Hello,

We rent service machines to hotels. We now need an indoor delivery robot that takes room-service orders from the kitchen to the guest's door on its own. It should have two closed compartments, one order in each, and open only the one that belongs to the guest in front of it. We expect to take 3,000 a year.

Each compartment carries 10 kg and must take a box 280 mm wide, 330 mm deep and 230 mm high. The robot may be at most 560 mm long, 500 mm wide and 1,100 mm high, and weigh 60 kg empty. It has to turn round inside a 700 mm circle, because it shares lifts with guests.

Fully loaded, it should travel at 1 m/s or more and run for 10 hours on a charge. Our buildings have ramps of up to 1 in 8, steps of 8 mm and lift gaps of 25 mm, on carpet, tile and wood. It must stop from full speed within 0.6 m on a dry level floor, and hold itself on a ramp with the power off.

Guests will lean on it, and children will put their hands in. Standing empty, it must take a push of 70 N at its top edge without tipping. A closing door may press on a hand with no more than 60 N.

Our units get rough treatment. They run into door frames and trolleys, and get kicked. When one goes flat in a corridor, a porter must be able to push it aside without tools. Our technicians want to change the battery within 15 minutes.

It charges on the docks we already have. These have two sprung contacts on the centreline, 110 and 140 mm above the floor, which stand 15 mm out from the dock's face and give 5 A.

Please send us a proposal.

Regards,
Fleet manager

# The design

**What the building asks of the wheels**

I assume 50 kg empty and 70 kg loaded, and size for 8°, a little over 1 in 8. The slope pulls with 70 × 9.81 × sin 8° = 96 N. On two 140 mm wheels that is 3.4 N m each, or about 4.1 with rolling drag.

Grip matters more than torque. If the drive wheels carry a share s of the weight, holding on the ramp takes a friction of tan 8°/s. A share of 40% needs 0.35.

**Layout**

| Choice | Taken | Rejected, and why |
|---|---|---|
| Bays | one above the other | side by side: two 280 mm boxes exceed the 500 mm width |
| Steering | two driven wheels on the middle axle, four castors | steered axle: can't turn on the spot |
| Drive wheel mounting | rocker with a front castor | rigid: at the foot of a 1 in 8 ramp the castors lift the wheels 11 mm off the floor; sprung: loses force at that same place |
| Doors | vertical sliding, on two tracks | hinged: a leaf over 300 mm wide swings at the guest |
| Structure | metal frame, moulded skins | load-bearing mouldings: they scatter by 1.5 mm over 700, too much for parallel door rails |

The base's corners sweep a circle of about 605 mm.

**Keeping the drive wheels on the floor**

Each rocker pivots 84 mm ahead of its wheel. With the castor trailing, its contact lies 77 mm ahead of the pivot. The wheel therefore takes 77/161 = 48% of the pivot's load. With the centre of mass over the axle, the pivots take 181/265 = 68% of the body. Adding the wheels' own 7 kg, they press with about 40% of the total, empty or loaded.

On an 8° ramp the rocker tilts by 8° while the body follows by 2.5°, so it swings 5.5° of its 7. Rubber buffers end the swing.

The price is stability: a free rocker lets the body tip forward about the pivots. At the cap that takes only 42 × 9.81 × 84/860 = 40 N. So an oil damper ties each rocker to the frame, and its valve shuts at the latest when the wheel brakes drop. Standing, the robot then tips about its castors: 50 × 9.81 × 161/950 = 83 N forward. Backward it takes 77 N, with the castors turned the worse way.

**Drive, brake and battery**

The hub motors give 5 N m rated and 9 peak, and need no reducer. Spring-applied brakes of 5 N m hold the 3.4 N m slope load without power. A knob at the rear frees both by cable, at 20 N a lever, so a dead robot can be pushed.

At 40% wheel load and a friction of 0.4, a stop from 1.2 m/s takes 1.2²/(2 × 0.16 × 9.81) = 0.46 m.

The pack holds 25.6 V × 30 Ah = 768 Wh. Using 80% of it at a mean 60 W gives 10.2 hours.

**Doors that stay out of the corridor**

The upper door runs down over the lower one, and the lower door runs up behind the upper; each travels 300 mm. Only one bay can be fully open at a time, which suits the use.

Two arms reach back from each leaf through slots beside the bay, to carriages on 12 mm profile rails. For each door, one worm gear motor turns a cross shaft with a belt at each end, so both sides move alike. The worm also keeps a shut door shut. At the 19.1 mm pitch radius, 1 N m gives 52 N; the driver limits it to 40. The lower door closes downward, so its weight of about 10 N adds to that.

A 17 mm sill keeps the load away from the doors.

**Taking knocks**

A safety edge runs round the foot of the skirt. The steel floor plate's rim stands 1 mm behind the skirt at that height. A bump bends the plastic by that much and then goes into the plate. The rim is open for 144 mm at each drive wheel and 50 mm at the middle of each end; how to back the skirt there still has to be worked out.

**Materials and processes at 3,000 a year**

This volume pays for moulds, but not for large stamping dies.

| Pieces | Material | Process | What it asks of the shape |
|---|---|---|---|
| Base shells, panels, cap, liners | ABS | moulded | 3 mm walls, draft |
| Doors | PC-ABS | moulded | upright ribs, bosses for inserts |
| Floor plate | S235, 4.76 mm | laser, powder coated | lower edges broken on the mill |
| Deck, side plates | 6061-T6, 4.76 mm | laser, tapped | flat, threads in the plate |
| Shelves, roof, back plate | 5052-H32 | laser, bent | edge flanges with clinch nuts |
| Brackets, battery tray, strap and catches | DC01, 1.9 mm | laser, bent, zinc plated | inside radius equal to thickness |
| Wheel carriers | A380 | die-cast, milled | ribbed web, same part on both sides |
| Posts | 6061-T6 bar | faced, tapped | stock hexagon or square |
| Door arms, jambs | 6063-T6 | extruded, drilled | constant section |
| Pivot sleeves, cross shafts | 303 stainless | turned or sawn, ground | cylinders; the shafts have flats for set screws |

A bay's 10 kg, spread over its 2.66 mm shelf between the side plates, gives about 10 MPa.

**Bought parts and cables**

Hub motors, castors, dampers, battery, computers, lidar, camera, ultrasonic sensors, rails, belts and gear motors are bought. The damper with its valve must be specified to a supplier.

The wheel leads have slack for the swing. A trunk cable and a network cable climb behind the liners. No cable crosses a door joint: magnets ride on the arms, and their sensors sit on the frame. Each base shell has its own loom, with one plug; the front one also has the camera's USB cable.

**Assembly and service**

1. Rear castors, brackets, posts and rockers go onto the floor plate.
2. The deck goes on top and is wired; then comes the cabinet frame with its door gear.
3. Liners, doors, side panels, cap and rear panel follow.
4. The front shell, the battery from below and the rear shell come last.

To change the battery, a technician removes eight screws and the rear shell, pulls three plugs, and undoes four screws under the hatch and four more in the strap. A lifting stand for this is to come with the robots, but isn't in the model yet. Its pedal raises the 50 kg on four fingers, which bear on the floor plate ahead of and behind each drive wheel, and a belt round the cabinet keeps it upright. Without its hatch screws the 6 kg pack would drop, so two catches reach under the hatch's edge. The technician loosens their screws and, with a hand under the pack, turns them aside.

**Check against the brief**

The front castors haven't moved yet in the model that follows, and that holds up its release.

| Target | Verdict |
|---|---|
| 560 × 500 × 1,100 mm | met as drawn: 508 × 442 × 980 over the bumpers; to be checked again once the front castors have moved, for which 52 mm of length is left |
| 60 kg empty | to be tested: 50 kg by estimate |
| Box 280 × 330 × 230 mm | met: 324 wide at the back, 371 deep, 263 high over the sill |
| 10 kg a bay | met: all on the middle rubber strip, it gives the shelf (98 × 340/4)/(300 × 2.66²/6) = 24 MPa, of about 160 at yield |
| 700 mm circle | met as drawn: about 605; for the moved castors the front may grow by (700 − 605)/2 = 47 mm |
| 1 m/s loaded | met on the level: 1.2; missed on ramps, where it is held to 0.8, or 0.4 downhill, so that it can stop; the buyer must say if that will do |
| 10 hours | to be tested: 10.2 at 60 W. Missed if it travels without a pause: brakes and dampers 28 W, computers, screen and sensors 26 and drag about 24 leave under 8 hours. The buyer must say how long it stands; too little asks for a larger pack |
| Ramp 1 in 8, also with the power off | missed at a friction of 0.4 with both loads at the very front, which ask 0.54 by estimate: to load the drive wheels more, the front castors must move ahead, at some cost in length, still to be worked out, also for a climb with both loads at the very back, which takes weight off the drive wheels. Otherwise to be tested: climbing takes 4.1 of the 5 N m; the grip asks about 0.4 |
| 8 mm step, 25 mm gap | missed from rest at a friction of 0.4: by estimate they ask up to 0.7. It is to take them with a run-up, and to back off for it if it has stopped there; this and the speed have to be tested, and if it fails, the castors need larger wheels |
| Stop in 0.6 m, dry and level | to be tested: 0.46 at a friction of 0.4, with the loads in the middle of the bays, which leaves 0.12 s for the response; with both at the very front it must be worked out for the moved castors |
| 70 N at the top edge | to be tested: 77 at worst, if the centre of mass lies over the axle |
| 60 N on a hand | to be tested: about 50 |
| Pushed aside without tools | to be tested |
| Battery in 15 minutes | to be tested, once the lifting stand is designed |
| Knocks and kicks | to be tested, once the skirt is backed where the floor plate's rim is open |
| Existing dock | to be tested: the bumper stands 5 mm proud of the robot's contacts, and the dock's reach 15; the dock's voltage and polarity aren't known |
| Carpet, tile and wood | to be tested: grip and drag must be measured on the buyer's floors |
| Finds its way, opens only the guest's bay | to be tested: sensors, screen and a motor for each door are drawn; the software, and how a guest is recognised, are still to be settled |

The model still has these weak spots:

- While it travels, about 40 N at the cap tips the empty body onto its buffers. Switched with the brakes alone, the damper valves would stay open until it stands. They have a transistor of their own, so that the controller can shut them as soon as the inertial sensor feels a nod, yet keep them open for the swing at a ramp's foot or a step; how early, and whether it can tell the two apart, has to be tested.
- Down 8° at 0.8 m/s and a friction of 0.4, a stop takes 1.7 m. Downhill the controller holds it to 0.4 m/s: 1.7 × (0.4/0.8)² = 0.43 m. With both loads at the very front, or at a friction of 0.35, it doesn't stop at all, so the moved front castors must also give grip to spare for this stop, which has to be tested.
- With both loads at the very front, a hard stop, on the level as well as down a ramp, also puts the body on its buffers; the damper valves must shut early enough for this too.

design.py (build123d, millimetres) builds the pieces and their assembly, and ends with product, the parts list, where each made piece names the folder of its shop programs. Its other words: bodies: what moves as one, the first standing still; joins: how the copies of a body hold; joints: a tree, each at 0 in the pose drawn; stops: copies that meet at the end of a range; loops: pins that close a linkage; couples: gears, screws, belts and cables; rolls: how it runs on the floor; cables: drawn only; order: each copy with the way it comes from, and how far; show: about six seconds of the product at work; along: threaded on before the wire is fixed; carries: the load of its use; yearly: how many are made in a year; spec: the ratings, loads, sizes and flows of such a product; drives: what moves each axis; tools: tool points with their payload; harnesses: wires and cables with their ends, holds and runs, cut to length. Part 1 of 4:

FILE: design.py
"""Hotel delivery robot: two bays with sliding doors on a differential-drive base. The front is at -x, its left side at -y."""
import functools
import math

from build123d import *


SIDES = (-1, 1)
X, Y, Z = Vector(1, 0, 0), Vector(0, 1, 0), Vector(0, 0, 1)
CLEAR = {3: 3.4, 4: 4.5, 5: 5.5, 6: 6.6}  # ISO 273 medium clearance holes
CLINCH_HOLE, STANDOFF_HOLE = 5.4, {3: 4.2, 4: 7.1}  # for self-clinching M4 nuts, and standoffs
PLATE, SHEET, PCB = 4.76, 1.9, 1.6
REST_GAP = 0.3  # under a moulded prop, which bears only when the skin is pressed
LEAD_IN, EDGE_BREAK = 0.5, 0.3
WALL, DRAFT, COVER_HOLE = 3, 0.6, 5  # mouldings; the holes of the side and rear screws take up the frame's tolerance
ROOT_R, GATE_FLAT = WALL / 2, 0.5  # inside corners between walls; the flat that makes room for a gate's vestige
END_R = 1800  # crown of the front and the rear

# Base shells
BASE = (246, 213, 62)  # half length, half width, corner radius
SKIRT_Z, SHOULDER_Z, SHOULDER_TOP, SHOULDER_IN = 25, 205, 280, 5.5
LEDGE_Z, SEAM_X, SEAM_RISE = 250, -162, 4  # behind the doors the seam to the cabinet rises, in degrees
SLOT_H, SLOT_Z, SLOT_END = 22, 220, 120  # lidar slot
GROOVE_Z, GROOVE_END, GROOVE_DEEP = 212, 48, 30  # its counterpart round the rear
LAP, LAP_OUTER, LAP_INNER, SHELL_GAP = 24, 1.3, 1.4, 0.3  # the skirt is two halves that lap at the side screws
SHELL_SCREW_X, SHELL_SCREW_Z = 13, (52, 199)
LUG_X, LUG_Y = 225, {-1: 42, 1: 85}  # front and rear
LUG_SCREWS = [(-LUG_X, s * LUG_Y[-1]) for s in SIDES]
LIGHT_Z, LIGHT_H, LIGHT_FROM, LIGHT_TO, LENS_T = 166, 14, 82, 184, 2
LAMP_X, LAMP_Y = 216, 135  # face and middle of a corner lamp board
LAMP = (90, 30)
LAMP_HOLES, LAMP_ROW = [(-30, -9), (30, -9)], 9
EYE_Z, EYE_Y, EYE_D, SONAR_X = 190, 15, 16, 233
REAR_EYE_Z = 178
CAMERA_Z, CAMERA_X, SENSOR_BOSS_Y = 148, 226, 32
BEZEL_D, BEZEL_HOLE, WINDOW_D, WINDOW_T = 52, 46, 32, 1
CONTACT, CONTACT_Z, CONTACT_STUD, STUD_D, CONTACT_X, CONTACT_PAD = (90, 14, 2.28), (110, 140), 30, 4, 246.5, 4.4
NUT_H, RING_T = 3.2, 0.8  # a ring terminal lies between two nuts
RING_X = CONTACT_X - CONTACT_PAD - NUT_H
BUMPER_H, BUMPER_T, BUMPER_LEAD_Y, BEAD_H, BEAD_T = 10, 8, 15, 3.5, 2  # the rear bumper stands 5 proud of the charging contacts, and switches after 1.5
SERVICE_X, SERVICE_Z, SERVICE_WELL, SERVICE_HOLE, SERVICE_SCREW = 218, 119, (60, 32, 9), 24, 22  # two wells in the rear shell, for main switch and hand release

# Chassis
FLOOR_Z, DECK_Z, SKIRT_GAP = 30, 190, 1  # the floor plate stands that near behind skirt and bumper
FLOOR_TOP, DECK_TOP = FLOOR_Z + PLATE, DECK_Z + PLATE
WHEEL_D, WHEEL_W, WHEEL_Y = 140, 45, 175
AXLE_Z, AXLE_D, AXLE_FLATS, AXLE_END = WHEEL_D / 2, 16, 12.95, 86
BRAKE_D, BRAKE_L = 84, 15.5
LEVER_R, LEVER_T, LEVER_LUG, LEVER_GROOVE, RELEASE_PULL = 50, 6, 22, (76, 3.2), 10  # a brake's hand release: 20 N at its lever, which turns on ball ramps
# Each wheel carrier is a rocker with the drive wheel behind its pivot and a front castor ahead. The drive wheels take 40% of the weight, empty or loaded,
# and an 8 degree ramp swings it by 5.5. With the pivot near the axle's height, braking leaves their load on them: holding on that ramp takes a friction of 0.35 to 0.37.
PIVOT_X, PIVOT_Z, CARRIER_Y, SWING = -84, 78, 117, 7
CARRIER_W, CARRIER_RIM, CARRIER_WEB, CARRIER_R, CAST_DRAFT, CORE_DRAFT, CAST_STOCK = 24, 4.2, 3, 1.5, 1.5, 3, 0.6
SADDLE, SADDLE_CORE, AXLE_SLOT, AXLE_NIP = (44, 34, 20), (8.4, 13.5, 12), 13, 0.2
SADDLE_Z = AXLE_Z - AXLE_D / 2 + AXLE_NIP
AXLE_CAP_T, CAP_SCREWS, CAP_THREAD, CAP_DRILL = 6.35, [(s * 13.5, 0) for s in SIDES], 12, 15
BRAKE_Y = CARRIER_Y + SADDLE[1] / 2 + 1 + BRAKE_L / 2
PIVOT_D, PIVOT_PLAY, PIVOT_BORE, PIVOT_THREAD, SLEEVE_LEAD_IN = 14, 0.02, 8.4, 8, 0.3
PIVOT_BOSS, BUSH_OD, BUSH_L, BUSH_FLANGE, END_PLAY = (25, 44), 16, 12, 1, 0.3
PIVOT_L, PIVOT_POST, THRUST_WASHER, PIVOT_WASHER = PIVOT_BOSS[1] + 2 * BUSH_FLANGE + END_PLAY, 19.05, (24, 8.4, 2), (16, 8.4, 1.6)
PIVOT_POST_Y = (PIVOT_L + PIVOT_POST) / 2 + THRUST_WASHER[2]
PIVOT_POSTS = [(PIVOT_X, s * CARRIER_Y + end * PIVOT_POST_Y) for s in SIDES for end in SIDES]
# An oil damper ties each rocker's tail to the frame. Its valve shuts with the wheel brakes or before them, so that a robot with held wheels tips about its castors.
DAMPER_FOOT, DAMPER_HEAD, TAIL = (34, 73), (100, 165), 9  # x, z of its eyes; the carrier's metal round the lower one
DAMPER_D, DAMPER_ROD, DAMPER_STROKE, DAMPER_TUBE, DAMPER_EYE = 16, 6, 30, (14, 86), (12, 18)  # tube: from and to, below the upper eye; eye: its sleeve
DAMPER_L, DAMPER_Y = math.dist(DAMPER_FOOT, DAMPER_HEAD), CARRIER_Y - (CARRIER_W + DAMPER_EYE[1]) / 2
VALVE_OFF, VALVE = 17, (40, 82)
BUMP, BUMP_STUD, BUMP_Z, STOP_ARM = (18, 8.5), 10, 114, 56  # the rockers' rubber stops
STOP_POST_L, STOP_POSTS = DECK_Z - BUMP_Z - BUMP[1], [(PIVOT_X - end * STOP_ARM, s * CARRIER_Y) for s in SIDES for end in SIDES]
POST_THREAD, POST_DRILL = 14, 18  # depths of the M6 holes in the ends of all posts
CASTOR_X, CASTOR_Y, CASTOR_D, CASTOR_H, CASTOR_TRAIL, CASTOR_PITCH, CASTOR_WELL = 165, 132, 63, 84, 16, 48, 102
FRONT_CASTOR_X = -177
CASTOR_PLATE, CASTOR_PLATE_T, CASTOR_PAD_T, CASTOR_SHIFT = 60, 2.5, 5, 4  # the swing moves a front castor to and fro by its shift
BRIDGE_T, BRIDGE_IN, BRIDGE_FOOT, BRIDGE_L, BRIDGE_LEG = 3.04, 40, 66, 332, 132
BRIDGE_TOP = CASTOR_H + BRIDGE_T
BRIDGE_SCREWS = [(x, y) for x in (-58, 58) for y in (-48, 48)]
BRACKET_FOOT, BRACKET_Y = (108, 191), 204.1
POST_FLATS, SPACER_Y, DECK_POST_L, FRAME_POST_L = 15.875, 90, DECK_Z - BRIDGE_TOP, DECK_Z - FLOOR_TOP
DECK_POSTS, FRAME_POSTS, DAMPER_POSTS = ([(x, s * y) for s in SIDES] for x, y in ((CASTOR_X, SPACER_Y), (-172, 44), (DAMPER_HEAD[0], CARRIER_Y - (CARRIER_W - POST_FLATS) / 2)))
SERVICE_BUSH, SERVICE_BUSH_L, SERVICE_W, PANEL_NUT = 12, 9, 64, (14, 2.5)
SWITCH_CASE, SWITCH_TAB, SWITCH_TAB_Z, SWITCH_THROW = (30, 18, 22), (0.8, 6.3, 8), 9, 30
SPLITTER, SPLITTER_PITCH, RELEASE_ROD, KNOB_D, KNOB_OUT, KNOB_THREAD, BOWDEN_D = (16, 40), 7, 5, 20, 11, 7, 5
CLIP_Y, CLIP_Z, CLIP_H, BOWDEN_BOW = (40, -50), 104, 6, 26  # the left brake's cable crosses along the servo drive; the right one is bowed, as slack for the swing
BATTERY, PAD, PAD_T, STRAP_W, STRAP_SCREW_Y = (186, 134, 143), (40, 120, 3), 2, 40, 83
FOAM, FOAM_T, FOAM_SQUEEZE, FOAM_Y = (STRAP_W, 30, 3), 5, 1.5, 45
STRAP_H, STRAP_L = PAD_T + BATTERY[2] + FOAM_T - FOAM_SQUEEZE, 2 * STRAP_SCREW_Y + 16
BATTERY_Z, HATCH_Z = FLOOR_Z + PAD_T, FLOOR_Z - SHEET
STRAP_SCREWS, HATCH_SCREWS = ([(e * x, s * STRAP_SCREW_Y) for e in SIDES for s in SIDES] for x in (11, 60))
CATCH, CATCH_REACH, CATCH_WASHER, CATCH_SCREWS = (16, 32, 5), 24, (10, 5.3, 1), [(s * 40, s * 108) for s in SIDES]  # two washers set each catch just under the hatch
CATCH_Z = FLOOR_Z - 2 * CATCH_WASHER[2] - SHEET
CABLE_WAYS = {"Front way trim": ((40, 50), [(-135, 0), (-124, 60)]), "Rear way trim": ((40, 150), [(172, 0)])}  # in the deck: size, places
TRIM_T, TRIM_LIP, TRIM_L, TRIM_SLOT, WAY_R = 1, 3, 190, 1.8, 10
DRIVE, DRIVE_HOLES = (80, 130, 32), [(x, y) for x in (-22, 22) for y in (-72, 72)]
COMPUTER, COMPUTER_X, COMPUTER_HOLES = (90, 110, 36), -32, [(x, y) for x in (-30, 30) for y in (-62, 62)]
LIDAR_X, LIDAR_D, LIDAR_H, LIDAR_HOLES = -195, 58, 38, [(x, y) for x in (-16, 16) for y in (-16, 16)]
NOTCH_W, NOTCH_L, NOTCH_DRAFT = LIDAR_D + 4, 117, 3.5  # the lidar's way through the front shell
POWER_BOARD, POWER_X, POWER_STANDOFF = (116, 190), 86, 12
POWER_HOLES = [(x, y) for x in (-53, 53) for y in (-90, 0, 90)]
NECKS = [(x, s * 140) for x in (-104, 165) for s in SIDES]

# Cabinet skin
CABINET = (241, 206, 58)
CAP_Z, GAP, REAR_Y = 898, 0.8, 153
RIM_Z, RIM_SLOPE, RIM_R = 941, 2.3, 4  # the cap's edge: height at x = 0, degrees, radius
TOP_Z, TOP_SLOPE = 965, 4.4  # the flat that holds the screen
TOP_FLAT = (-132, 165, 128, 36, 122)  # from x, to x, half width, front and rear radius
SCREEN_X, PICTURE, SCREEN_WINDOW, SCREEN_BEVEL = -45, (124, 218), (131, 227, 2), 2
GLASS, GLASS_T, MODULE, TAPE_T = (147, 239, 2), 1.5, (143, 235), 1
TAPE_WINDOW = (SCREEN_WINDOW[0] + 1, SCREEN_WINDOW[1] + 1, 2)
SCREEN_STRAP, SCREEN_STRAP_X, SCREEN_BOSS_Y, SCREEN_PAD, SCREEN_PAD_Y = (16, 274, 3), (-90, 0), 130, (14, 20, 2), 105
POWER_BUTTON = (203, 0, 963)  # on the rear slope
BUTTON_HOLE, BUTTON_L, DISPLAY_T = 16.2, 24, 8
CAP_BOSSES = [(x, s * y) for x, y in ((-176, 187), (208, 125)) for s in SIDES]
CAP_STANDOFFS = {"Front standoff": (35, CAP_BOSSES[:2]), "Rear standoff": (60, CAP_BOSSES[2:])}
CAP_SLIDE, SLEEVE_D, SLEEVE_L, KEYHOLE_D = 9, 6, 3, 8.2  # the cap's front screws slide into keyholes, so that it comes off from behind with the doors shut
CAP_PROPS = [(-129, -85), (-129, 85), (40, -45), (40, 90)]  # round the screen, between the parts on the roof
BACK_SCREW_X = 213
PANEL_SCREWS, TAB_SCREWS = [(BACK_SCREW_X, z) for z in (370, 620, 780)], [(-146, 243), (-60, 236), (120, 236), (-120, 908), (100, 908)]  # x, z
PANEL_RESTS, TAB_W, TAB_OUT, TAB_IN, TAB_DRAFT = [(-126, 316), (-126, 810), (88, 540)], 20, 3.4, 6.3, 5
TAB_BOSS, TAB_BORE, TAB_WASHER = 9.6, 5.7, (9, 4.3, 0.8)  # two tabs' screws take up 1.7 of a panel's shrinkage, which scatters by 1.5; they are tightened to 0.4 N m
STIFFENER, STIFFENER_AT = (24, 630, 3), (-146, 576)  # steel behind a side panel's front edge, where the arms leave no room for a rest
REAR_SCREWS = [(s * 122, z) for s in SIDES for z in (320, 575, 830)]  # y, z
STOP_X, DISH_D, DISH_SLOPE, STOP_PROP_Y = 229, 44, 34, 42  # the stop button is sunk, so that it stays behind the bumper
SCREW_WELL_D, SCREW_WELL_R = 10, 0.7
STOP_Z, RELEASE_Z, SPEAKER_Z, SPEAKER_PITCH, SPEAKER_X, VENT_Z = 790, 602, 680, 34, 229, 330

# Doors
TRAVEL = 300
UPPER_Z, UPPER_H = 553, 343
LOWER_Z, LOWER_H, LOWER_IN = 252, 325, 14
ARM_Z = {"lower": 413, "upper": 413 + TRAVEL}
DOOR_BOSS = {"lower": (-185, 181.7), "upper": (-180, 199.3)}  # x, y
ARM_H, ARM_T, ARM_FLANGE, ARM_SCREW_PITCH = 138, 2.5, 3, 58
DOOR_RIB_Y = range(-125, 126, 50)  # upright, so that nothing catches on them

# Bays
BAY_Z, BAY_W, BAY_H, BAY_BACK, BAY_R = (272, 596), 167, 280, 173, 18
BAY_IN, BAY_DRAFT, BAY_FLANGE = 24, 0.75, 21
SILL_IN, SILL_H, SILL_T = BAY_IN + 14, 17, 2.5  # the sill stands behind the mouth's rounding
SILL_FOOT, SILL_FOOT_T, SILL_FOOT_Y = 12, 2, BAY_W - BAY_R - 1
BAY_STRIP, BAY_STRIP_T, BAY_STRIP_Y, SPRUE_D = (300, 24, 3), 4, (-110, 0, 110), 4.4  # rubber between liner and shelf
BAY_SCREWS = [(s * 95, z) for s in SIDES for z in (50, 200)]  # y, z above the floor
BAY_LAMP_Z, DIFFUSER = 236, (88, 14, 2)

# Cabinet frame and door drives
FRAME_Y, FRAME_FRONT, FRAME_BACK, FRAME_BOTTOM, FRAME_TOP = 175, -161, 220, 229, 928
FRAME_IN = FRAME_Y - PLATE
SHELF_T, FLANGE, FLANGE_HOLE = 2.66, 23, 15
SHELF_Z = [z - WALL - BAY_STRIP_T for z in BAY_Z]
FLANGE_SCREW_X = (-80, 50, 160)
BACK_X, BACK_SCREW_Z = 188, (290, 480, 690, 850)
ROOF_Z, ROOF_SCREW_X, ROOF_WAY_X = 881, (-115, 60, 160), BACK_X + 4
ROOF_TOP, BACK_BOTTOM = ROOF_Z + SHELF_T, SHELF_Z[0] - 5
NECK_L = SHELF_Z[0] - SHELF_T - DECK_TOP
RAIL_X = {"lower": -128, "upper": -30}
RAIL_Z, RAIL_L, RAIL_PITCH, RAIL_H = ARM_Z["lower"] + TRAVEL / 2, 470, 25, 13  # MGN12
RAIL_HOLES, RAIL_SCREWS = range(-225, 226, RAIL_PITCH), range(-200, 201, 4 * RAIL_PITCH)
BUFFER_D, BUFFER_H, BUFFER_STUD, RAIL_T = 10, 6, 12, 8  # the buffers stand in the rails' end holes
CARRIAGE_L, CARRIAGE_BLOCK, CARRIAGE_THREAD = 34.7, 21.7, 3.5
CARRIAGE_STEP, CARRIAGE_HOLES = RAIL_HOLES[-1] - (TRAVEL + CARRIAGE_L + BUFFER_D) / 2, [(x, y) for x in (-10, 10) for y in (-7.5, 7.5)]
BELT_PITCH, BELT_W, PULLEY_TEETH = 5, 6, 24  # T5
PITCH_R = BELT_PITCH * PULLEY_TEETH / (2 * math.pi)
BELT_OFF, BELT_Y = 48, 182.25
SHAFT_X = {door: x + BELT_OFF for door, x in RAIL_X.items()}
SHAFT_Z, IDLER_Z, ECCENTRIC, ECCENTRIC_D, ECCENTRIC_HEAD, IDLER_W = 908, 318, 1.5, 11.95, (15.875, 5.3), 15
ECCENTRIC_L, TOMMY_D, TOMMY_L = IDLER_W - 0.2, 2.5, ECCENTRIC_HEAD[0] / 2 + ECCENTRIC
SHAFT_D, SHAFT_L, SHAFT_FLAT, FLAT_L, SET_SCREW_Y, SHAFT_NOTCH_D = 7.938, 390, 3.2, 10, 191, 12
BEARING_OD, BEARING_W, BEARING_FLANGE, BEARING_SEAT, PULLEY_Y = 12.7, 3.97, (13.9, 0.8), 12.72, 177  # FR1810, a sliding fit on the shaft, which is 5/16 inch bar ground to g6
MOTOR_FACE, MOTOR_HOLES, MOTOR_FEET = 9, [(x, y) for x in (-35, 13) for y in (-15, 15)], [(-32, 18), (14, 18)]
MOTOR_WAY = {"lower": 1, "upper": -1}
CLAMP_SCREWS = [(-8, 0), (8, 0)]
SENSOR_OFF, SENSOR_T, SENSOR_HOLES, MAGNET_Y, MAGNET_Z = -19, 6, (-7, 7), 186, 45  # a magnet on each arm passes 3 from its sensor
SENSOR_Z = {s: round(RAIL_Z + s * (TRAVEL / 2 + MAGNET_Z)) for s in SIDES}  # left sensors mark the lower end of the travel, right ones the upper
WIRE_HOLE_D, WIRE_HOLE_Z = 14, 914
JAMB_X, JAMB_SCREW_Z, JAMB_L, DIVIDER_Y = -155.5, (262, 567, 872), 626, 190
DIVIDER = (11.112, SHEET, 0.5)  # round-edged steel strip of 7/16 inch: width, thickness, edge radius
DOOR_BOARD, DOOR_BOARD_AT, DOOR_STANDOFF = (110, 110), (118, 97), 8
DOOR_HOLES = [(x, y) for x in (-50, 50) for y in (-50, 50)]
HEAD_COMPUTER, HEAD_COMPUTER_AT, HEAD_HOLES = (90, 70, 20), (115, -100), [(x, y) for x in (-30, 30) for y in (-42, 42)]
ANTENNA_AT = (-30, -100)
DECK_MOUNTS = {"battery": (138, -2, Y), "main switch": (138, -108, Y), "left wheel": (108, -76, X), "right wheel": (108, 76, X), "rear lead": (208, 50, Y)}  # under the deck: x, y, way of the bundle
WALL_MOUNTS = {"front": {"near": (18, 112, Y), "far": (-60, 112, Y), "bumper": (-15, 62, Z), "plug": (44, 78, Z)},  # inside the base shells: y, z, way of the bundle
               "rear": {"near": (-58, 125, Y), "far": (60, 125, Y), "bumper": (15, 62, Z), "plug": (-84, 91, Z)}}
ROOF_MOUNTS = {"left lower": (-105, -140), "left upper": (-8, -140), "right lower": (-105, 140), "right upper": (-8, 140), "roof middle": (90, -34), "motor 1": (-130, 60), "motor 2": (-10, 60)}
ROOF_CROSS_MOUNTS = {"speaker lead": (175, -25), "screen": (152, -18), "roof left": (45, -120)}
MOUNT_H, TRUNK_Y, TRUNK_Z, NETWORK_Z = 4.5, 68, range(308, 861, 138), range(308, 800, 120)

# Sockets of the boards: place, and nets from pin 1 on
TRUNK, BRAKES, VALVES = "+24V GND DOORS A B ON1 ON2", "BRAKE+ BRAKE-", "BRAKE+ VALVE-"
POWER_SOCKETS = {"J1": ((46, -18), "GND BAT"), "J2": ((46, -46), "GND DRIVE"), "J3": ((46, 15), "CHG GND"), "J4": ((46, 68), TRUNK), "J5": ((-46, 34), "+12V GND A B SHUT"),
                 "J6": ((46, 42), "A B GND ENABLE"), "J7": ((-46, 68), "AUX LAMPS AUX LAMPS BUMP1 GND +5V A B GND"), "J8": ((32, 42), "AUX LAMPS AUX LAMPS BUMP2 GND +5V A B GND"),
                 "J9": ((30, 68), "+24V STOP ENABLE GND BRAKE- GND"), "J10": ((32, -30), "A B GND"), "J11": ((46, -70), f"{BRAKES} {VALVES}"), "J12": ((46, 27), f"{BRAKES} {VALVES}")}
DOOR_SOCKETS = {"J1": ((46, -14), TRUNK), "J2": ((-46, -18), "M1A M1B +5V GND H1A H1B"), "J3": ((14, -34), "M2A M2B +5V GND H2A H2B"), "J4": ((32, -48), "AUX END1 GND AUX END2 GND"),
                "J5": ((-46, 32), "AUX END3 GND AUX END4 GND"), "J6": ((46, 12), "AUX BAYS AUX BAYS"), "J7": ((46, 32), "ON1 ON2"), "J8": ((35, -24), "+12V - GND")}
LAMP_SOCKET, LAMP_LEDS, LED_PITCH = (0, -8), 6, 14

# Sockets of the bought units: plug, mouth, way out and row of pins
MOUTHS = {"XT60": (15.5, 8.2, 8), "Mini-Fit 2x6": (26.4, 9.6, 9), "RJ45": (11.9, 8.3, 13), "USB-A": (12.5, 5.1, 12), "USB-C": (8.4, 2.6, 6.5), "SMA": (6.4, 6.4, 4), "JST GH 2": (3.8, 4.2, 3),
          **{f"JST XH {n}": (2.5 * n + 2.3, 4.2, 5) for n in (3, 4, 5, 6)}, **{f"JST PH {n}": (2 * n + 0.9, 3.5, 4.5) for n in (2, 4)}}
PORTS = {
    "Battery": {"socket": ("XT60", (BATTERY[0] / 2, 20, 106), X, Y), "bus": ("JST XH 3", (BATTERY[0] / 2, 42, 106), X, Y)},
    "Servo drive": {"supply": ("XT60", (20, -46, DRIVE[2]), Z, Y), "bus": ("JST XH 4", (20, 46, DRIVE[2]), Z, Y),
                    "left": ("Mini-Fit 2x6", (-12, -52, DRIVE[2]), Z, X), "right": ("Mini-Fit 2x6", (-12, 52, DRIVE[2]), Z, X)},
    "Navigation computer": {"supply": ("JST XH 5", (0, COMPUTER[1] / 2, 16), Y, X), "network": ("RJ45", (0, -COMPUTER[1] / 2, 16), -Y, X),
                            "lidar": ("USB-A", (-COMPUTER[0] / 2, -16, 16), -X, Y), "camera": ("USB-A", (-COMPUTER[0] / 2, 16, 16), -X, Y)},
    "Screen computer": {"supply": ("JST XH 3", (0, HEAD_COMPUTER[1] / 2, 10), Y, X), "audio": ("JST PH 2", (HEAD_COMPUTER[0] / 2, 28, 10), X, Y), "network": ("RJ45", (HEAD_COMPUTER[0] / 2, 10, 10), X, Y),
                        "display": ("USB-C", (-25, -26, HEAD_COMPUTER[2]), Z, X), "antenna": ("SMA", (-HEAD_COMPUTER[0] / 2, 15, 10), -X, Y)},
    "Door motor": {"socket": ("JST XH 6", (-104, 0, -16.5), -X, Z)}, "Display": {"socket": ("USB-C", (0, -70, GLASS_T - DISPLAY_T), -Z, Y)},
    "Push button": {"socket": ("JST PH 2", (0, 0, -BUTTON_L), -Z, Y)}, "Stop button": {"socket": ("JST XH 4", (0, 0, -BUTTON_L), -Z, Y)},
    "Camera": {"socket": ("USB-C", (0, 0, -PCB), -Z, X)}, "Sonar": {"socket": ("JST PH 4", (0, 8, -PCB - 5), -Z, X)}, "Speaker": {"socket": ("JST GH 2", (11, 0, -13), X, Y)},
}

UP = (Align.CENTER, Align.CENTER, Align.MIN)
DOWN = (Align.CENTER, Align.CENTER, Align.MAX)
TOP_PLANE = Plane(Location((0, 0, TOP_Z), (0, -TOP_SLOPE, 0)))
SEAM_PLANE = Plane(Location((SEAM_X, 0, LEDGE_Z), (0, -SEAM_RISE, 0)))


# ---------------------------------------------------------------- shapes that several pieces share


def slope(degrees):
    return math.tan(math.radians(degrees))


def block(x0, x1, y0, y1, z0, z1):
    return Solid.make_box(x1 - x0, y1 - y0, z1 - z0, Plane((x0, y0, z0)))


def peg(at, way, d, length, draft=0.0):
    """A round boss or hole that is d across at its start and widens by the draft."""
    plane = Plane(at, z_dir=way)
    return Solid.make_cone(d / 2, d / 2 + length * slope(draft), length, plane) if draft else Solid.make_cylinder(d / 2, length, plane)


def pilot(at, way, d, room):
    """A moulded screw hole: it narrows by the draft and goes down to the wall round the room."""
    return peg(at, way, d + 0.1, 45, -0.5) & room


def prop(at, way, within, room):
    """A moulded tube that reaches from the skin to the frame."""
    return (peg(at, way, 12, 100, 0.5) & within) - (peg(at, way, 10, 100, -0.5) & room)


def edges_on(shape, *bodies):
    """The edges of a shape that lie on the skins of all these bodies."""
    skins = [body.shell() for body in bodies]
    return shape.edges().filter_by(lambda edge: all(skin.distance_to(edge @ 0.5) < 0.001 for skin in skins))


def plan(size, inset=0.0):
    """The outline from above: straight sides, crowned ends, round corners."""
    length, width, corner = size
    with BuildSketch() as outline:
        Rectangle(3 * length, 2 * (width - inset))
        for end in SIDES:
            with Locations(Location((end * (length - END_R), 0), 90)):
                Circle(END_R - inset, mode=Mode.INTERSECT)
        fillet(outline.vertices(), corner - inset)
    return outline.sketch


def nose(size, inset, widest, end):
    """The part of that outline ahead of x = end; its sides have draft and their full width at x = widest."""
    length, width, corner = size
    near, far = (width - inset + (x - widest) * slope(DRAFT) for x in (end, -2 * length))
    with BuildSketch() as outline:
        Polygon((end, -near), (end, near), (-2 * length, far), (-2 * length, -far), align=None)
        with Locations((END_R - length, 0)):
            Circle(END_R - inset, mode=Mode.INTERSECT)
        fillet(outline.vertices().sort_by(Axis.X)[:2], corner - inset)
    return outline.sketch


def upright(outline, z0, z1):
    return Solid.extrude(outline.face().moved(Pos(0, 0, z0)), (0, 0, z1 - z0))


def folded(middle, t):
    """The section of a sheet along a middle line with square turns; the inside radius is its thickness."""
    points = [Vector(p) for p in middle]
    ways = [(b - a).normalized() for a, b in zip(points, points[1:])]
    lefts = [Vector(-w.Y, w.X) * (t / 2) for w in ways]
    shifts = [lefts[0], *(a + b for a, b in zip(lefts, lefts[1:])), lefts[-1]]
    with BuildSketch() as section:
        Polygon(*[p - s for p, s in zip(points, shifts)], *[p + s for p, s in zip(points, shifts)][::-1], align=None)
        for point, shift, before, after in zip(points[1:], shifts[1:], ways, ways[1:]):
            turn = before.cross(after).Z
            fillet(section.vertices().sort_by_distance(point + shift * turn)[0], t)
            fillet(section.vertices().sort_by_distance(point - shift * turn)[0], 2 * t)
    return section.sketch


# ---------------------------------------------------------------- base shells; both are drawn with their closed end at -x


@functools.cache
def base_body(inset, end, bottom=SKIRT_Z):
    """Upright skirt and leaning shoulder of half a base."""
    with BuildPart() as body:
        add(upright(nose(BASE, inset, 0, end), bottom, SHOULDER_Z))
        loft([nose(BASE, inset, 0, end).moved(Pos(0, 0, SHOULDER_Z)), nose(BASE, inset + SHOULDER_IN, 0, end).moved(Pos(0, 0, SHOULDER_TOP))], ruled=True)
    return body.part


def slot_wedge(z, height, end, radius):
    """A level slot across the base, from x = -end outward, that opens with the draft."""
    mouth = height / 2 + (260 - end) * slope(DRAFT)
    with BuildPart() as wedge:
        with BuildSketch(Plane.XZ) as side:
            Polygon((-end, z - height / 2), (-end, z + height / 2), (-260, z + mouth), (-260, z - mouth), align=None)
            fillet(side.vertices().group_by(Axis.X)[-1], radius)
        extrude(amount=230, both=True)
    return wedge.part


def light_band(grow, outer, inner):
    """The strip of a corner light between two depths under the skin, on the +y side."""
    with BuildPart() as band:
        add(upright(nose(BASE, outer, 0, 0), LIGHT_Z - 20, LIGHT_Z + 20))
        add(upright(nose(BASE, inner, 0, 1), LIGHT_Z - 21, LIGHT_Z + 21), mode=Mode.SUBTRACT)
        add(slot_wedge(LIGHT_Z, LIGHT_H + 2 * grow, LIGHT_TO - grow, 6 + grow), mode=Mode.INTERSECT)
        with BuildSketch(Plane.YZ):
            with Locations((LIGHT_FROM + 100, LIGHT_Z)):
                SlotOverall(200 + 2 * grow, LIGHT_H + 4 + 2 * grow)
        extrude(amount=-260, mode=Mode.INTERSECT)
    return band.part


def base_roof(drop):
    """All that lies above the ledge under the doors, lowered by drop."""
    with BuildPart() as above:
        with BuildSketch(Plane.XZ):
            Polygon((SEAM_X - drop, LEDGE_Z - drop), (SEAM_X - drop, 300), (-260, 300), (-260, LEDGE_Z - drop - (260 + SEAM_X) * slope(DRAFT)), align=None)
        extrude(amount=230, both=True)
    return above.part


@functools.cache
def front_room():
    inside = base_body(WALL, LAP + 1, SKIRT_Z - 50)
    with BuildPart() as room:
        add(inside)
        for wall in (base_roof(WALL), slot_wedge(SLOT_Z, SLOT_H + 2 * WALL, SLOT_END - WALL, 2 * WALL)):
            add(wall, mode=Mode.SUBTRACT)
            fillet(edges_on(room, inside, wall).filter_by_position(Axis.Z, SKIRT_Z, LEDGE_Z), ROOT_R)
    return room.part


def rear_groove(grow):
    bottom = upright(nose(BASE, GROOVE_DEEP + grow, 0, 0), 150, 260)
    with BuildPart() as groove:
        add(slot_wedge(GROOVE_Z, SLOT_H + 2 * grow, GROOVE_END - grow, WALL + grow))
        add(bottom, mode=Mode.SUBTRACT)
        fillet(edges_on(groove, bottom), ROOT_R + grow)
    return groove.part


def service_wells(grow):
    """Sink the main switch and the hand release behind the skin; grown, the walls round them."""
    length, height, corner = SERVICE_WELL
    with BuildPart() as wells:
        with BuildSketch(Plane.YZ.offset(grow - WALL - SERVICE_X)):
            with Locations(*[(s * CASTOR_Y, SERVICE_Z) for s in SIDES]):
                RectangleRounded(length + 2 * grow, height + 2 * grow, corner + grow)
        extrude(amount=-30, taper=-2)
        fillet(wells.edges().group_by(Axis.X)[-1], ROOT_R + grow)
    return wells.part


@functools.cache
def rear_room():
    inside = base_body(WALL, 1, SKIRT_Z - 50)
    with BuildPart() as room:
        add(base_body(LAP_OUTER, 1, SKIRT_Z - 50))
        split(bisect_by=Plane.YZ.offset(-LAP - 0.5))
        add(inside)
        for wall in (rear_groove(WALL), *service_wells(WALL).solids()):
            add(wall, mode=Mode.SUBTRACT)
            fillet(edges_on(room, inside, wall), ROOT_R)
    return room.part


def lamp_bosses():
    return [(-LAMP_X, s * LAMP_Y + u, LIGHT_Z - LAMP_ROW + v) for s in SIDES for u, v in LAMP_HOLES]


def lug_holes(end):
    """The rear lugs only hook under the floor plate, so that their shell comes off a standing robot."""
    return [peg((*p, FLOOR_Z), -Z, CLEAR[4], WALL) for p in LUG_SCREWS if end < 0]


def sensor_bosses(x, z):
    return [(-x, s * SENSOR_BOSS_Y, z) for s in SIDES]


def eye_holes(z):
    return [peg((-BASE[0] + 6, s * EYE_Y, z), (-1, 0, 0), EYE_D + 0.4, 7, 1) for s in SIDES]


def bead(end):
    """Runs round the skirt's foot, above the bumper."""
    foot = SKIRT_Z + BUMPER_H
    with BuildPart() as rib:
        loft([nose(BASE, -out, 0, end).moved(Pos(0, 0, foot + z)) for out, z in ((BEAD_T, 0), (BEAD_T, BEAD_H - BEAD_T), (-0.5, BEAD_H + 0.5))], ruled=True)
        add(upright(nose(BASE, 1, 0, 1), SKIRT_Z, foot + 2 * BEAD_H), mode=Mode.SUBTRACT)
    return rib.part


def fitted_shell(skin, end, bosses):
    """Adds what both base shells have: bead, light channels, screw bosses and lugs under the floor plate."""
    with BuildPart() as shell:
        add([skin, bead(SHELL_GAP * min(end, 0))])
        for band, mode in ((light_band(2.5, LENS_T + 0.5, LENS_T + 2.4), Mode.ADD), (light_band(0.2, -1, LENS_T), Mode.SUBTRACT)):
            add([band, band.mirror(Plane.XZ)], mode=mode)
        with BuildSketch(Plane.YZ.offset(-LIGHT_TO - 10)):  # slits that let the light through
            with Locations(*[(s * (LAMP_Y + 7), LIGHT_Z) for s in SIDES]):
                SlotOverall(100, 6)
        extrude(amount=-60, taper=-1, mode=Mode.SUBTRACT)
        for at in bosses:
            add(peg(at, (-1, 0, 0), 6, 40, DRAFT) & base_body(WALL / 2, 0))
            add(pilot(at, (-1, 0, 0), 2.3, base_body(WALL + 0.5, 0)), mode=Mode.SUBTRACT)
        for s in SIDES:
            with BuildSketch(Plane.YZ.offset(8 - LUG_X), mode=Mode.PRIVATE) as lug:
                with Locations((s * LUG_Y[end], FLOOR_Z - WALL / 2)):
                    Rectangle(18, WALL)
            add(Solid.extrude(lug.sketch.face(), (-40, 0, 0)) & base_body(WALL / 2, 0))
        for bore in lug_holes(end):
            add(bore, mode=Mode.SUBTRACT)
        with BuildSketch(Plane.YZ.offset(-BASE[0])):  # notch for the bumper's lead
            with Locations((-BUMPER_LEAD_Y, SKIRT_Z)):
                SlotOverall(2 * BUMPER_H - 2, 6, rotation=90)
        extrude(amount=2 * WALL, mode=Mode.SUBTRACT)
    return shell.part


def side_screw_holes(x):
    return [peg((x, -230, z), (0, 1, 0), COVER_HOLE, 460) for z in SHELL_SCREW_Z]


def lidar_notch():
    """Lets the shell slide on past the lidar."""
    start, mouth = LIDAR_X - 32, NOTCH_W / 2 + NOTCH_L * slope(NOTCH_DRAFT)
    with BuildPart() as notch:
        with BuildSketch(Plane.XY.offset(SLOT_Z - SLOT_H)) as outline:
            Polygon((start, -NOTCH_W / 2), (start + NOTCH_L, -mouth), (start + NOTCH_L, mouth), (start, NOTCH_W / 2), align=None)
            fillet(outline.vertices().group_by(Axis.X)[0], 28)
        extrude(amount=2 * SLOT_H)
    return notch.part


def tongue():
    """Reaches under the rear shell."""
    return base_body(LAP_INNER, 1).rotate(Axis.Z, 180) & block(-1, LAP, -230, 230, 0, 300)


def make_front_shell():
    with BuildPart() as skin:
        add(base_body(0, -SHELL_GAP))
        add(tongue())
        add(base_roof(0), mode=Mode.SUBTRACT)
        fillet([e for e in skin.edges() if e.center().X < SEAM_X - 1 and abs(e.center().Z - LEDGE_Z) < 2], WALL)
        with Locations(SEAM_PLANE):
            Box(300, 500, 60, align=(Align.MIN, Align.CENTER, Align.MIN), mode=Mode.SUBTRACT)
        add(front_room(), mode=Mode.SUBTRACT)
        add(slot_wedge(SLOT_Z, SLOT_H, SLOT_END, WALL), mode=Mode.SUBTRACT)
        add(lidar_notch(), mode=Mode.SUBTRACT)
        add(peg((-BASE[0] + 6, 0, CAMERA_Z), (-1, 0, 0), BEZEL_HOLE, 7, 1), mode=Mode.SUBTRACT)
        add(peg((-BASE[0] + 1, 0, CAMERA_Z), (-1, 0, 0), BEZEL_D + 0.4, 2, 1), mode=Mode.SUBTRACT)
        add(eye_holes(EYE_Z), mode=Mode.SUBTRACT)
        add(side_screw_holes(SHELL_SCREW_X), mode=Mode.SUBTRACT)
    return fitted_shell(skin.part, -1, lamp_bosses() + sensor_bosses(SONAR_X, EYE_Z) + sensor_bosses(CAMERA_X, CAMERA_Z))


def make_rear_shell():
    with BuildPart() as skin:
        add(base_body(0, 0))
        with Locations(Rot(0, 0, 180) * SEAM_PLANE.location):
            Box(500, 500, 60, align=(Align.MIN, Align.CENTER, Align.MIN), mode=Mode.SUBTRACT)
        add(rear_room(), mode=Mode.SUBTRACT)
        add([rear_groove(0), service_wells(0)], mode=Mode.SUBTRACT)
        add([peg((-SERVICE_X, s * CASTOR_Y + y, SERVICE_Z), -X, d, WALL) for s in SIDES for y, d in ((-SERVICE_SCREW, COVER_HOLE), (0, SERVICE_HOLE), (SERVICE_SCREW, COVER_HOLE))], mode=Mode.SUBTRACT)
        with BuildSketch(Plane.YZ.offset(-CONTACT_X)):  # flat seats of the charging contacts
            with Locations(*[(0, z) for z in CONTACT_Z]):
                SlotOverall(CONTACT[0] + 4, CONTACT[1] + 4)
        extrude(amount=CONTACT_PAD)
        add([peg((-CONTACT_X, s * CONTACT_STUD, z), (1, 0, 0), CLEAR[4], CONTACT_PAD) for s in SIDES for z in CONTACT_Z], mode=Mode.SUBTRACT)
        add(eye_holes(REAR_EYE_Z) + side_screw_holes(-SHELL_SCREW_X), mode=Mode.SUBTRACT)
    return fitted_shell(skin.part, 1, lamp_bosses() + sensor_bosses(SONAR_X, REAR_EYE_Z))


def make_light_lens():
    with BuildPart() as lens:
        with Locations((0, 0, -LIGHT_Z)):
            add(light_band(0, 0, LENS_T))
        split(bisect_by=Plane.ZX.offset(LIGHT_FROM + GATE_FLAT))
    return lens.part


def make_camera_bezel():
    """A dished ring; z = 0 is its seat in the shell."""
    rim, neck, eye = BEZEL_D / 2, BEZEL_HOLE / 2 - 0.2, WINDOW_D / 2 - 2
    with BuildPart() as bezel:
        with BuildSketch(Plane.XZ):
            Polygon((rim, 0), (rim - 0.05, 1.2), (rim - 0.6, 1.8), (neck - 1, 1.8), (eye + 0.1, -2.6), (eye, -4), (eye + 3, -4), (neck - 0.1, -1), (neck, 0), align=None)
        revolve(axis=Axis.Z)
        split(bisect_by=Plane.YZ.offset(rim - GATE_FLAT), keep=Keep.BOTTOM)
    return bezel.part


def make_camera_window():
    with BuildPart() as window:
        Cylinder(WINDOW_D / 2, WINDOW_T, align=UP)
    return window.part


def make_charging_contact():
    with BuildPart() as contact:
        with BuildSketch():
            SlotOverall(*CONTACT[:2])
            with GridLocations(2 * CONTACT_STUD, 0, 2, 1):
                Circle(STUD_D / 2, mode=Mode.SUBTRACT)
        extrude(amount=CONTACT[2])
    return contact.part


# ---------------------------------------------------------------- doors, panels, cap and liners


def door_body(inset, z0, z1, end=SEAM_X - 1):
    return upright(nose(CABINET, inset, SEAM_X, end), z0, z1)


def door_leaf(door, inset, bottom, height):
    """A leaf that wraps both front corners; z = 0 is its lower edge."""
    x, y = DOOR_BOSS[door]
    within, room = door_body(inset + WALL / 2, 0, height), door_body(inset + WALL, -1, height + 1, SEAM_X)
    with BuildPart() as leaf:
        add(door_body(inset, 0, height))
        add(room, mode=Mode.SUBTRACT)
        for rib_y in DOOR_RIB_Y:
            crest = inset + 2 * WALL - CABINET[0] + rib_y ** 2 / (2 * END_R)
            rib = Face.make_rect(1.5, height - 8, Plane((crest, rib_y, height / 2), Y, -X))
            add(Solid.extrude_taper(rib, X * (-WALL - 1), -2))
        for s in SIDES:  # bosses for M3 inserts, tied to the wall
            for k in (-1, 0, 1):
                z = ARM_Z[door] - bottom + k * ARM_SCREW_PITCH
                add(peg((x, s * y, z), (-1, 0, 0), 7.6, 40, DRAFT) & within)
                tie = Face.make_rect(6, 4 if door == "upper" else 1.6, Plane((x - 0.5, s * (y + 5.5), z), (0, 1, 0), (-1, 0, 0)))
                add(Solid.extrude_taper(tie, (-30, 0, 0), -DRAFT) & within)
                add([peg((x, s * y, z), (-1, 0, 0), 4, 7), pilot((x, s * y, z), (-1, 0, 0), 3.5, room)], mode=Mode.SUBTRACT)
    return leaf.part


def make_upper_door():
    return door_leaf("upper", 0, UPPER_Z, UPPER_H)


def make_lower_door():
    return door_leaf("lower", LOWER_IN, LOWER_Z, LOWER_H)


@functools.cache
def cabinet_room(inset=WALL):
    return upright(plan(CABINET, inset), 150, 1000)


@functools.cache
def cabinet_body():
    """All between base and cap."""
    with BuildPart() as body:
        add(upright(plan(CABINET), 200, CAP_Z - GAP))
        split(bisect_by=SEAM_PLANE.offset(GAP))
    return body.part


def cabinet_wall():
    """The skin from which side and rear panels are cut."""
    return cabinet_body() - cabinet_room()


def seam_z(x):
    return LEDGE_Z + (x - SEAM_X) * slope(SEAM_RISE)


def panel_tabs(depth):
    """The right panel's tabs, from its inner face to this depth."""
    reach = TAB_BOSS / 2 + 1.5
    with BuildPart() as tabs:
        with BuildSketch(Plane.XZ.offset(WALL - CABINET[1])):
            for x, z in TAB_SCREWS:
                z0, z1 = (CAP_Z - GAP - WALL, z + reach) if z > CAP_Z else (z - reach, seam_z(x) + 4)
                with Locations((x, z0)):
                    Rectangle(TAB_W, z1 - z0, align=(Align.CENTER, Align.MIN))
        extrude(amount=depth, taper=TAB_DRAFT)
    return tabs.part


def tab_cranks():
    """The room between the tabs and the skins that cover them, for washers and screw heads."""
    return list((panel_tabs(TAB_OUT) - cabinet_body()).solids())


@functools.cache
def make_right_panel():
    inside, front, top = CABINET[1] - WALL, SEAM_X + 1, CAP_Z - GAP
    with BuildPart() as panel:
        add(cabinet_wall() & block(front, 260, REAR_Y + GAP / 2, 220, 0, 1000))
        with BuildSketch(Plane.XY.offset(LEDGE_Z + 2)):  # lip beside the upper door's slot
            Polygon((front, inside), (front + 0.1, inside - 5), (front + 2, inside - 5), (front + 2.2, inside), align=None)
        extrude(amount=top - LEDGE_Z - 2)
        with BuildSketch(Plane.XZ.offset(-inside)):  # ribs
            with Locations((5, 585)):
                with GridLocations(55, 0, 5, 1):
                    Rectangle(1.8, 600)
        extrude(amount=4, taper=2)
        add(panel_tabs(TAB_IN))  # cranked tabs that reach behind the cap and the base shells
        add(tab_cranks(), mode=Mode.SUBTRACT)
        for x, z in PANEL_SCREWS + PANEL_RESTS:
            add(peg((x, FRAME_Y, z), Y, 8, inside - FRAME_Y + 1, DRAFT) & cabinet_room(WALL / 2))
            add(pilot((x, FRAME_Y, z), Y, 3.1 if x == BACK_SCREW_X else 5.4, cabinet_room()), mode=Mode.SUBTRACT)
        for x, z in TAB_SCREWS:
            add(peg((x, FRAME_Y, z), Y, TAB_BOSS, inside - FRAME_Y - TAB_OUT - 1, DRAFT))
            add(peg((x, inside - TAB_OUT, z), -Y, TAB_BORE, inside - FRAME_Y, 0.5), mode=Mode.SUBTRACT)
    return panel.part


def make_left_panel():
    with BuildPart() as panel:
        add(make_right_panel())
        mirror(about=Plane.XZ, mode=Mode.REPLACE)
    return panel.part


def make_panel_stiffener():
    with BuildPart() as stiffener:
        with BuildSketch():
            RectangleRounded(*STIFFENER)
        extrude(amount=PLATE)
    return stiffener.part


def rear_wells(grow):
    """Sunk seats of the rear panel's screws and of the stop button."""
    with BuildPart() as wells:
        add(peg((STOP_X - grow, 0, STOP_Z), X, DISH_D + grow, 20, DISH_SLOPE))
        fillet(wells.edges().group_by(Axis.X)[0], ROOT_R + grow)
        add([peg((BACK_X + SHEET + WALL - grow, y, z), X, SCREW_WELL_D + 1.6 * grow, 60, 1) for y, z in REAR_SCREWS])
        fillet(wells.edges().group_by(Axis.X)[0], SCREW_WELL_R)
    return list(wells.solids())


def speaker_screws():
    return [(SPEAKER_X, s * SPEAKER_PITCH / 2, SPEAKER_Z + t * SPEAKER_PITCH / 2) for s in SIDES for t in SIDES]


def make_rear_panel():
    with BuildPart() as panel:
        add(cabinet_wall() & block(0, 260, GAP / 2 - REAR_Y, REAR_Y - GAP / 2, 0, 1000))
        add([well & cabinet_room(WALL / 2) for well in rear_wells(WALL)])
        fillet([edge for well in rear_wells(WALL) for edge in edges_on(panel, cabinet_room(), well)], ROOT_R)
        add([prop((BACK_X + SHEET + REST_GAP, s * STOP_PROP_Y, STOP_Z), X, cabinet_room(WALL / 2), cabinet_room()) for s in SIDES])
        add(rear_wells(0), mode=Mode.SUBTRACT)
        add([peg((BACK_X, y, z), (1, 0, 0), COVER_HOLE, 10) for y, z in REAR_SCREWS], mode=Mode.SUBTRACT)
        for at in speaker_screws():
            add(peg(at, (1, 0, 0), 6, 10, DRAFT))
            add(peg(at, (1, 0, 0), 2.3, 9), mode=Mode.SUBTRACT)
        with BuildSketch(Plane.YZ.offset(CABINET[0])):
            with Locations((0, STOP_Z), (0, RELEASE_Z)):
                Circle(BUTTON_HOLE / 2)
            with Locations((0, SPEAKER_Z)):  # grille
                with GridLocations(0, 6, 1, 5):
                    SlotOverall(24, 3)
            with Locations((0, VENT_Z), (0, ROOF_Z - 12)):  # vents
                with GridLocations(56, 9, 3, 3):
                    SlotOverall(44, 4)
        extrude(amount=STOP_X - WALL - CABINET[0], mode=Mode.SUBTRACT)
    return panel.part


def crown_ring(share, rise, inset):
    """A contour of the cap's crown: share of the way from the edge to the flat, and rise of its height."""
    def mix(a, b, part=share):
        return a + (b - a) * part
    edge = RIM_R + 1
    x0, x1, width = (mix(a, b) for a, b in zip((edge - CABINET[0], CABINET[0] - edge, CABINET[1] - edge), TOP_FLAT))
    with BuildSketch() as ring:
        Rectangle(3 * CABINET[0], 2 * width)
        for x in (x0 + END_R, x1 - END_R):
            with Locations(Location((x, 0), 90)):
                Circle(END_R, mode=Mode.INTERSECT)
        fillet(ring.vertices().sort_by(Axis.X)[:2], mix(CABINET[2] - edge, TOP_FLAT[3]))
        fillet(ring.vertices().sort_by(Axis.X)[-2:], mix(CABINET[2] - edge, TOP_FLAT[4]))
    return ring.sketch.moved(Location((0, 0, mix(RIM_Z + 1, TOP_Z, rise) - inset), (0, -mix(RIM_SLOPE, TOP_SLOPE, rise), 0)))

@functools.cache
def cap_body(inset=0):
    """Skirt, rounded edge and crown of the cap; with an inset, the room under it."""
    def edge_ring(degrees):
        r, a = RIM_R - inset, math.radians(degrees)
        return plan(CABINET, RIM_R + 1 - r * math.cos(a)).moved(Location((0, 0, RIM_Z + 1 - RIM_R + r * math.sin(a)), (0, -RIM_SLOPE, 0)))
    foot = plan(CABINET, inset).moved(Pos(0, 0, CAP_Z))
    edge = [edge_ring(a) for a in (0, 38, 76)]
    crown = [edge[-1], *(crown_ring(share, share * (2 - share), inset) for share in (0.33, 0.66, 1))]
    faces = [foot.face(), crown[-1].face()]
    for rings in ([foot, edge[0]], edge, crown):
        faces += Shell.make_loft([ring.wire() for ring in rings]).faces()
    return Solid(Shell(faces)).fix()


def screen_seat():
    """The underside of the cap's flat."""
    return Pos(0, 0, -WALL) * TOP_PLANE.location * Pos(SCREEN_X, 0, 0)


def screen_back(x):
    return TOP_Z - WALL - TAPE_T - DISPLAY_T + x * slope(TOP_SLOPE)


def screen_bosses():
    return [(x, s * SCREEN_BOSS_Y, screen_back(x - SCREEN_PAD[0] / 2) - FOAM_T + FOAM_SQUEEZE) for x in SCREEN_STRAP_X for s in SIDES]


def button_recess(grow):
    """The pocket of the power button; grown, the wall round it."""
    with BuildPart() as pocket:
        with BuildSketch(Plane(POWER_BUTTON).offset(-grow)):
            Circle(12 + grow / 2)
        extrude(amount=25, taper=-30)
    return pocket.part


def cap_openings():
    length, width, corner = SCREEN_WINDOW
    with BuildPart() as window:
        for z, grow in ((-1, -0.2), (WALL - SCREEN_BEVEL, 0.2), (WALL + 1, SCREEN_BEVEL + 1)):
            with BuildSketch(Plane(screen_seat()).offset(z)):
                RectangleRounded(length + 2 * grow, width + 2 * grow, corner + grow)
        loft(ruled=True)
    return [window.part, peg(POWER_BUTTON, (0, 0, -1), BUTTON_HOLE, 4)]


def cap_feet():
    return [(x, y, ROOF_TOP + length) for length, spots in CAP_STANDOFFS.values() for x, y in spots]


def under_cap():
    return upright(plan(CABINET, 2 * WALL), ROOF_Z, CAP_Z + 1)


@functools.cache
def cap_room():
    below = under_cap()
    with BuildPart() as room:
        add([cap_body(WALL), below])
        add(button_recess(2.5), mode=Mode.SUBTRACT)
        for foot in cap_feet():  # bosses for M4 inserts
            add(peg(foot, (0, 0, 1), 9, 45, DRAFT), mode=Mode.SUBTRACT)
            add([peg(foot, (0, 0, 1), 5, 7), pilot(foot, (0, 0, 1), 4.7, cap_body(WALL))])
        for foot in screen_bosses():
            add(peg(foot, Z, 6, 20, DRAFT), mode=Mode.SUBTRACT)
            add(pilot(foot, Z, 2.3, cap_body(WALL)))
        add([prop((x, y, ROOF_TOP + REST_GAP), Z, cap_body(WALL / 2) + below, cap_body(WALL) + below) for x, y in CAP_PROPS], mode=Mode.SUBTRACT)
    return room.part


def make_top_cap():
    with BuildPart() as cap:
        add([cap_body(), under_cap()])
        add(button_recess(0), mode=Mode.SUBTRACT)
        add(cap_room(), mode=Mode.SUBTRACT)
        add(cap_openings(), mode=Mode.SUBTRACT)
    return cap.part


def make_screen_tape():  # adhesive on both faces
    with BuildPart() as tape:
        with BuildSketch():
            RectangleRounded(*GLASS)
            RectangleRounded(*TAPE_WINDOW, mode=Mode.SUBTRACT)
        extrude(amount=TAPE_T)
    return tape.part


def make_screen_strap():
    with BuildSketch() as outline:
        RectangleRounded(*SCREEN_STRAP)
    return pierced(outline.sketch, SHEET, (CLEAR[3], [(0, s * SCREEN_BOSS_Y) for s in SIDES]))


def make_screen_pad():
    with BuildPart() as pad:
        with BuildSketch():
            RectangleRounded(*SCREEN_PAD)
        extrude(amount=FOAM_T)
    return pad.part


@functools.cache
def bay_body(grow=0):
    """The room of a bay; z = 0 is its level floor, so the ceiling has the draft of both."""
    mouth = BAY_IN - CABINET[0]
    with BuildPart() as bay:
        for x in (mouth - 20, BAY_BACK + grow):
            lean = (x - mouth) * slope(BAY_DRAFT)
            with BuildSketch(Plane.YZ.offset(x)):
                with Locations((0, BAY_H / 2 - lean)):
                    Rectangle(2 * (BAY_W - lean + grow), BAY_H - 2 * lean + 2 * grow)
        loft(ruled=True)
        fillet(bay.edges().sort_by(Axis.X)[4:], BAY_R + grow)
    return bay.part


def bay_front(inset):
    return upright(plan(CABINET, inset), -100, 400) + block(0, 260, -BAY_W - 10, BAY_W + 10, -100, 400)


def bay_lamp_screws():
    return [(u, BAY_LAMP_Z - LAMP_ROW + v) for u, v in LAMP_HOLES]


def make_bay_liner():
    with BuildPart() as liner:
        with BuildSketch(Plane.YZ.offset(FRAME_FRONT - 25)):  # flange round the mouth
            with Locations((0, BAY_H / 2)):
                RectangleRounded(2 * FRAME_Y, BAY_H + 2 * BAY_FLANGE, 3)
        extrude(amount=-50)
        add(bay_front(BAY_IN + WALL), mode=Mode.SUBTRACT)
        add(bay_body(WALL))
        add(bay_front(BAY_IN), mode=Mode.INTERSECT)
        fillet(edges_on(liner, bay_body(WALL), bay_front(BAY_IN + WALL)), ROOT_R)
        add(bay_body(), mode=Mode.SUBTRACT)
        fillet(edges_on(liner, bay_body(), bay_front(BAY_IN)), ROOT_R + WALL)
        for spots, outside, bore, depth in ((BAY_SCREWS, 8, 3.1, 12), (bay_lamp_screws(), 6, 2.3, 10)):
            for y, z in spots:
                add(peg((BACK_X, y, z), (-1, 0, 0), outside, BACK_X - BAY_BACK - 1, 2))
                add(peg((BACK_X, y, z), (-1, 0, 0), bore, depth), mode=Mode.SUBTRACT)
        add(peg((BACK_X + 3, 0, BAY_H / 2), (-1, 0, 0), SPRUE_D, BACK_X + 2 - BAY_BACK, 1))  # the sprue's stub finds its hole in the back plate
        with BuildSketch(Plane.YZ.offset(BAY_BACK)):
            with Locations((0, BAY_LAMP_Z)):
                SlotOverall(DIFFUSER[0] - 6, DIFFUSER[1] - 6)
        extrude(amount=WALL, mode=Mode.SUBTRACT)
    return liner.part


def sill_room():
    """The bay, less a glue line at its sides."""
    return bay_body(-0.2).moved(Pos(0, 0, -0.2))


def make_bay_sill():
    """Bonded into the liner's mouth, it keeps the load and spills out of the doors' way."""
    radius, axis = END_R - SILL_IN, Axis((END_R - CABINET[0], 0, 0), Z)
    with BuildPart() as sill:
        for half_width, corners in ((BAY_W + 5, [(0, 0), (0.3, SILL_H), (SILL_T - 0.3, SILL_H), (SILL_T, 0)]), (SILL_FOOT_Y, [(1, 0), (1, SILL_FOOT_T), (SILL_FOOT - 2, SILL_FOOT_T), (SILL_FOOT - 0.1, 1), (SILL_FOOT, 0)])):
            half = math.degrees(half_width / radius)
            with BuildSketch(Plane(Pos(axis.position) * Rot(0, 0, -half) * Plane.XZ.location)):
                Polygon(*shifted(corners[::-1], -radius), align=None)
            revolve(axis=axis, revolution_arc=2 * half)
        fillet(sill.edges().group_by(Axis.Z)[-1].filter_by(GeomType.CIRCLE), 0.8)
        fillet(sill.edges().sort_by_distance((SILL_IN + SILL_T - CABINET[0], 0, SILL_FOOT_T))[0], SILL_FOOT_T / 2)
        add(sill_room(), mode=Mode.INTERSECT)
        split(bisect_by=Plane.YZ.offset(sill.vertices().sort_by(Axis.X)[-1].X - GATE_FLAT), keep=Keep.BOTTOM)
    return sill.part


def make_bay_strip():
    with BuildPart() as strip:
        with BuildSketch():
            RectangleRounded(*BAY_STRIP)
        extrude(amount=BAY_STRIP_T)
    return strip.part


def make_diffuser():
    with BuildPart() as diffuser:
        with BuildSketch():
            SlotOverall(*DIFFUSER[:2])
        extrude(amount=DIFFUSER[2])
    return diffuser.part


# ---------------------------------------------------------------- chassis


def pierced(outline, t, *holes):
    """A flat plate on z = 0 with holes, given as (diameter, places)."""
    with BuildPart() as plate:
        extrude(outline, amount=t, dir=(0, 0, 1))
        for d, spots in holes:
            with Locations(*spots):
                Hole(d / 2)
    return plate.part


def shifted(spots, x, y=0):
    return [(u + x, v + y) for u, v in spots]


def four(x, y):
    return [(s * x, t * y) for s in SIDES for t in SIDES]


BRIDGE_FEET = shifted(BRIDGE_SCREWS, CASTOR_X)
CASTOR_HOLES = four(CASTOR_PITCH / 2, CASTOR_PITCH / 2)
BRACKET_FEET = shifted(four(*BRACKET_FOOT), SHELL_SCREW_X)


def make_floor_plate():
    """Its rim runs round all four castors, and takes a bump from the skirt. The edges of its underside, which a hand meets, are broken on the mill."""
    half = nose(BASE, WALL + SKIRT_GAP, 0, 0)
    with BuildSketch() as outline:
        add([half, half.rotate(Axis.Z, 180)])
        for s in SIDES:
            for x, y, shift in ((CASTOR_X, CASTOR_Y, 0), (FRONT_CASTOR_X + 1, CARRIER_Y, CASTOR_SHIFT)):
                with Locations((x, s * y)):
                    Circle(CASTOR_WELL / 2 + shift, mode=Mode.SUBTRACT)
            for length, y in ((WHEEL_D + 4, WHEEL_Y - 29), (BRAKE_D + 14, WHEEL_Y - 29 - BRAKE_L), (SADDLE[0] + 10, CARRIER_Y - 14)):  # openings for tyre, brake and axle screws
                with Locations((0, s * (y + 60))):
                    RectangleRounded(length, 120, 8, mode=Mode.SUBTRACT)
        with GridLocations(2 * BASE[0], 0, 2, 1):  # notches for the bumpers' leads
            RectangleRounded(28, 50, 3, mode=Mode.SUBTRACT)
        fillet([v for axis in (Axis.X, Axis.Y) for end in (0, -1) for v in outline.vertices().group_by(axis)[end]], 3)
        RectangleRounded(BATTERY[0] + 9, BATTERY[1] + 8, 4, mode=Mode.SUBTRACT)  # the pack comes out downward, with its strap
        RectangleRounded(STRAP_W + 6, STRAP_L + 6, 4, mode=Mode.SUBTRACT)
    return pierced(outline.sketch, PLATE, (CLEAR[6], FRAME_POSTS + DAMPER_POSTS + PIVOT_POSTS), (5, BRIDGE_FEET + HATCH_SCREWS + CATCH_SCREWS), (4, LUG_SCREWS + BRACKET_FEET))


def make_deck_plate():
    with BuildSketch() as outline:
        add(plan(BASE, 20))
        for size, spots in CABLE_WAYS.values():
            with Locations(*spots):
                RectangleRounded(*size, WAY_R, mode=Mode.SUBTRACT)
    return pierced(outline.sketch, PLATE, (CLEAR[6], FRAME_POSTS + DAMPER_POSTS + PIVOT_POSTS + STOP_POSTS + DECK_POSTS + NECKS), (CLEAR[3], shifted(LIDAR_HOLES, LIDAR_X)),
                   (4, shifted(COMPUTER_HOLES, COMPUTER_X)), (STANDOFF_HOLE[3], shifted(POWER_HOLES, POWER_X)))


def castor_screws():
    return [spot for s in SIDES for spot in shifted(CASTOR_HOLES, 0, s * CASTOR_Y)]
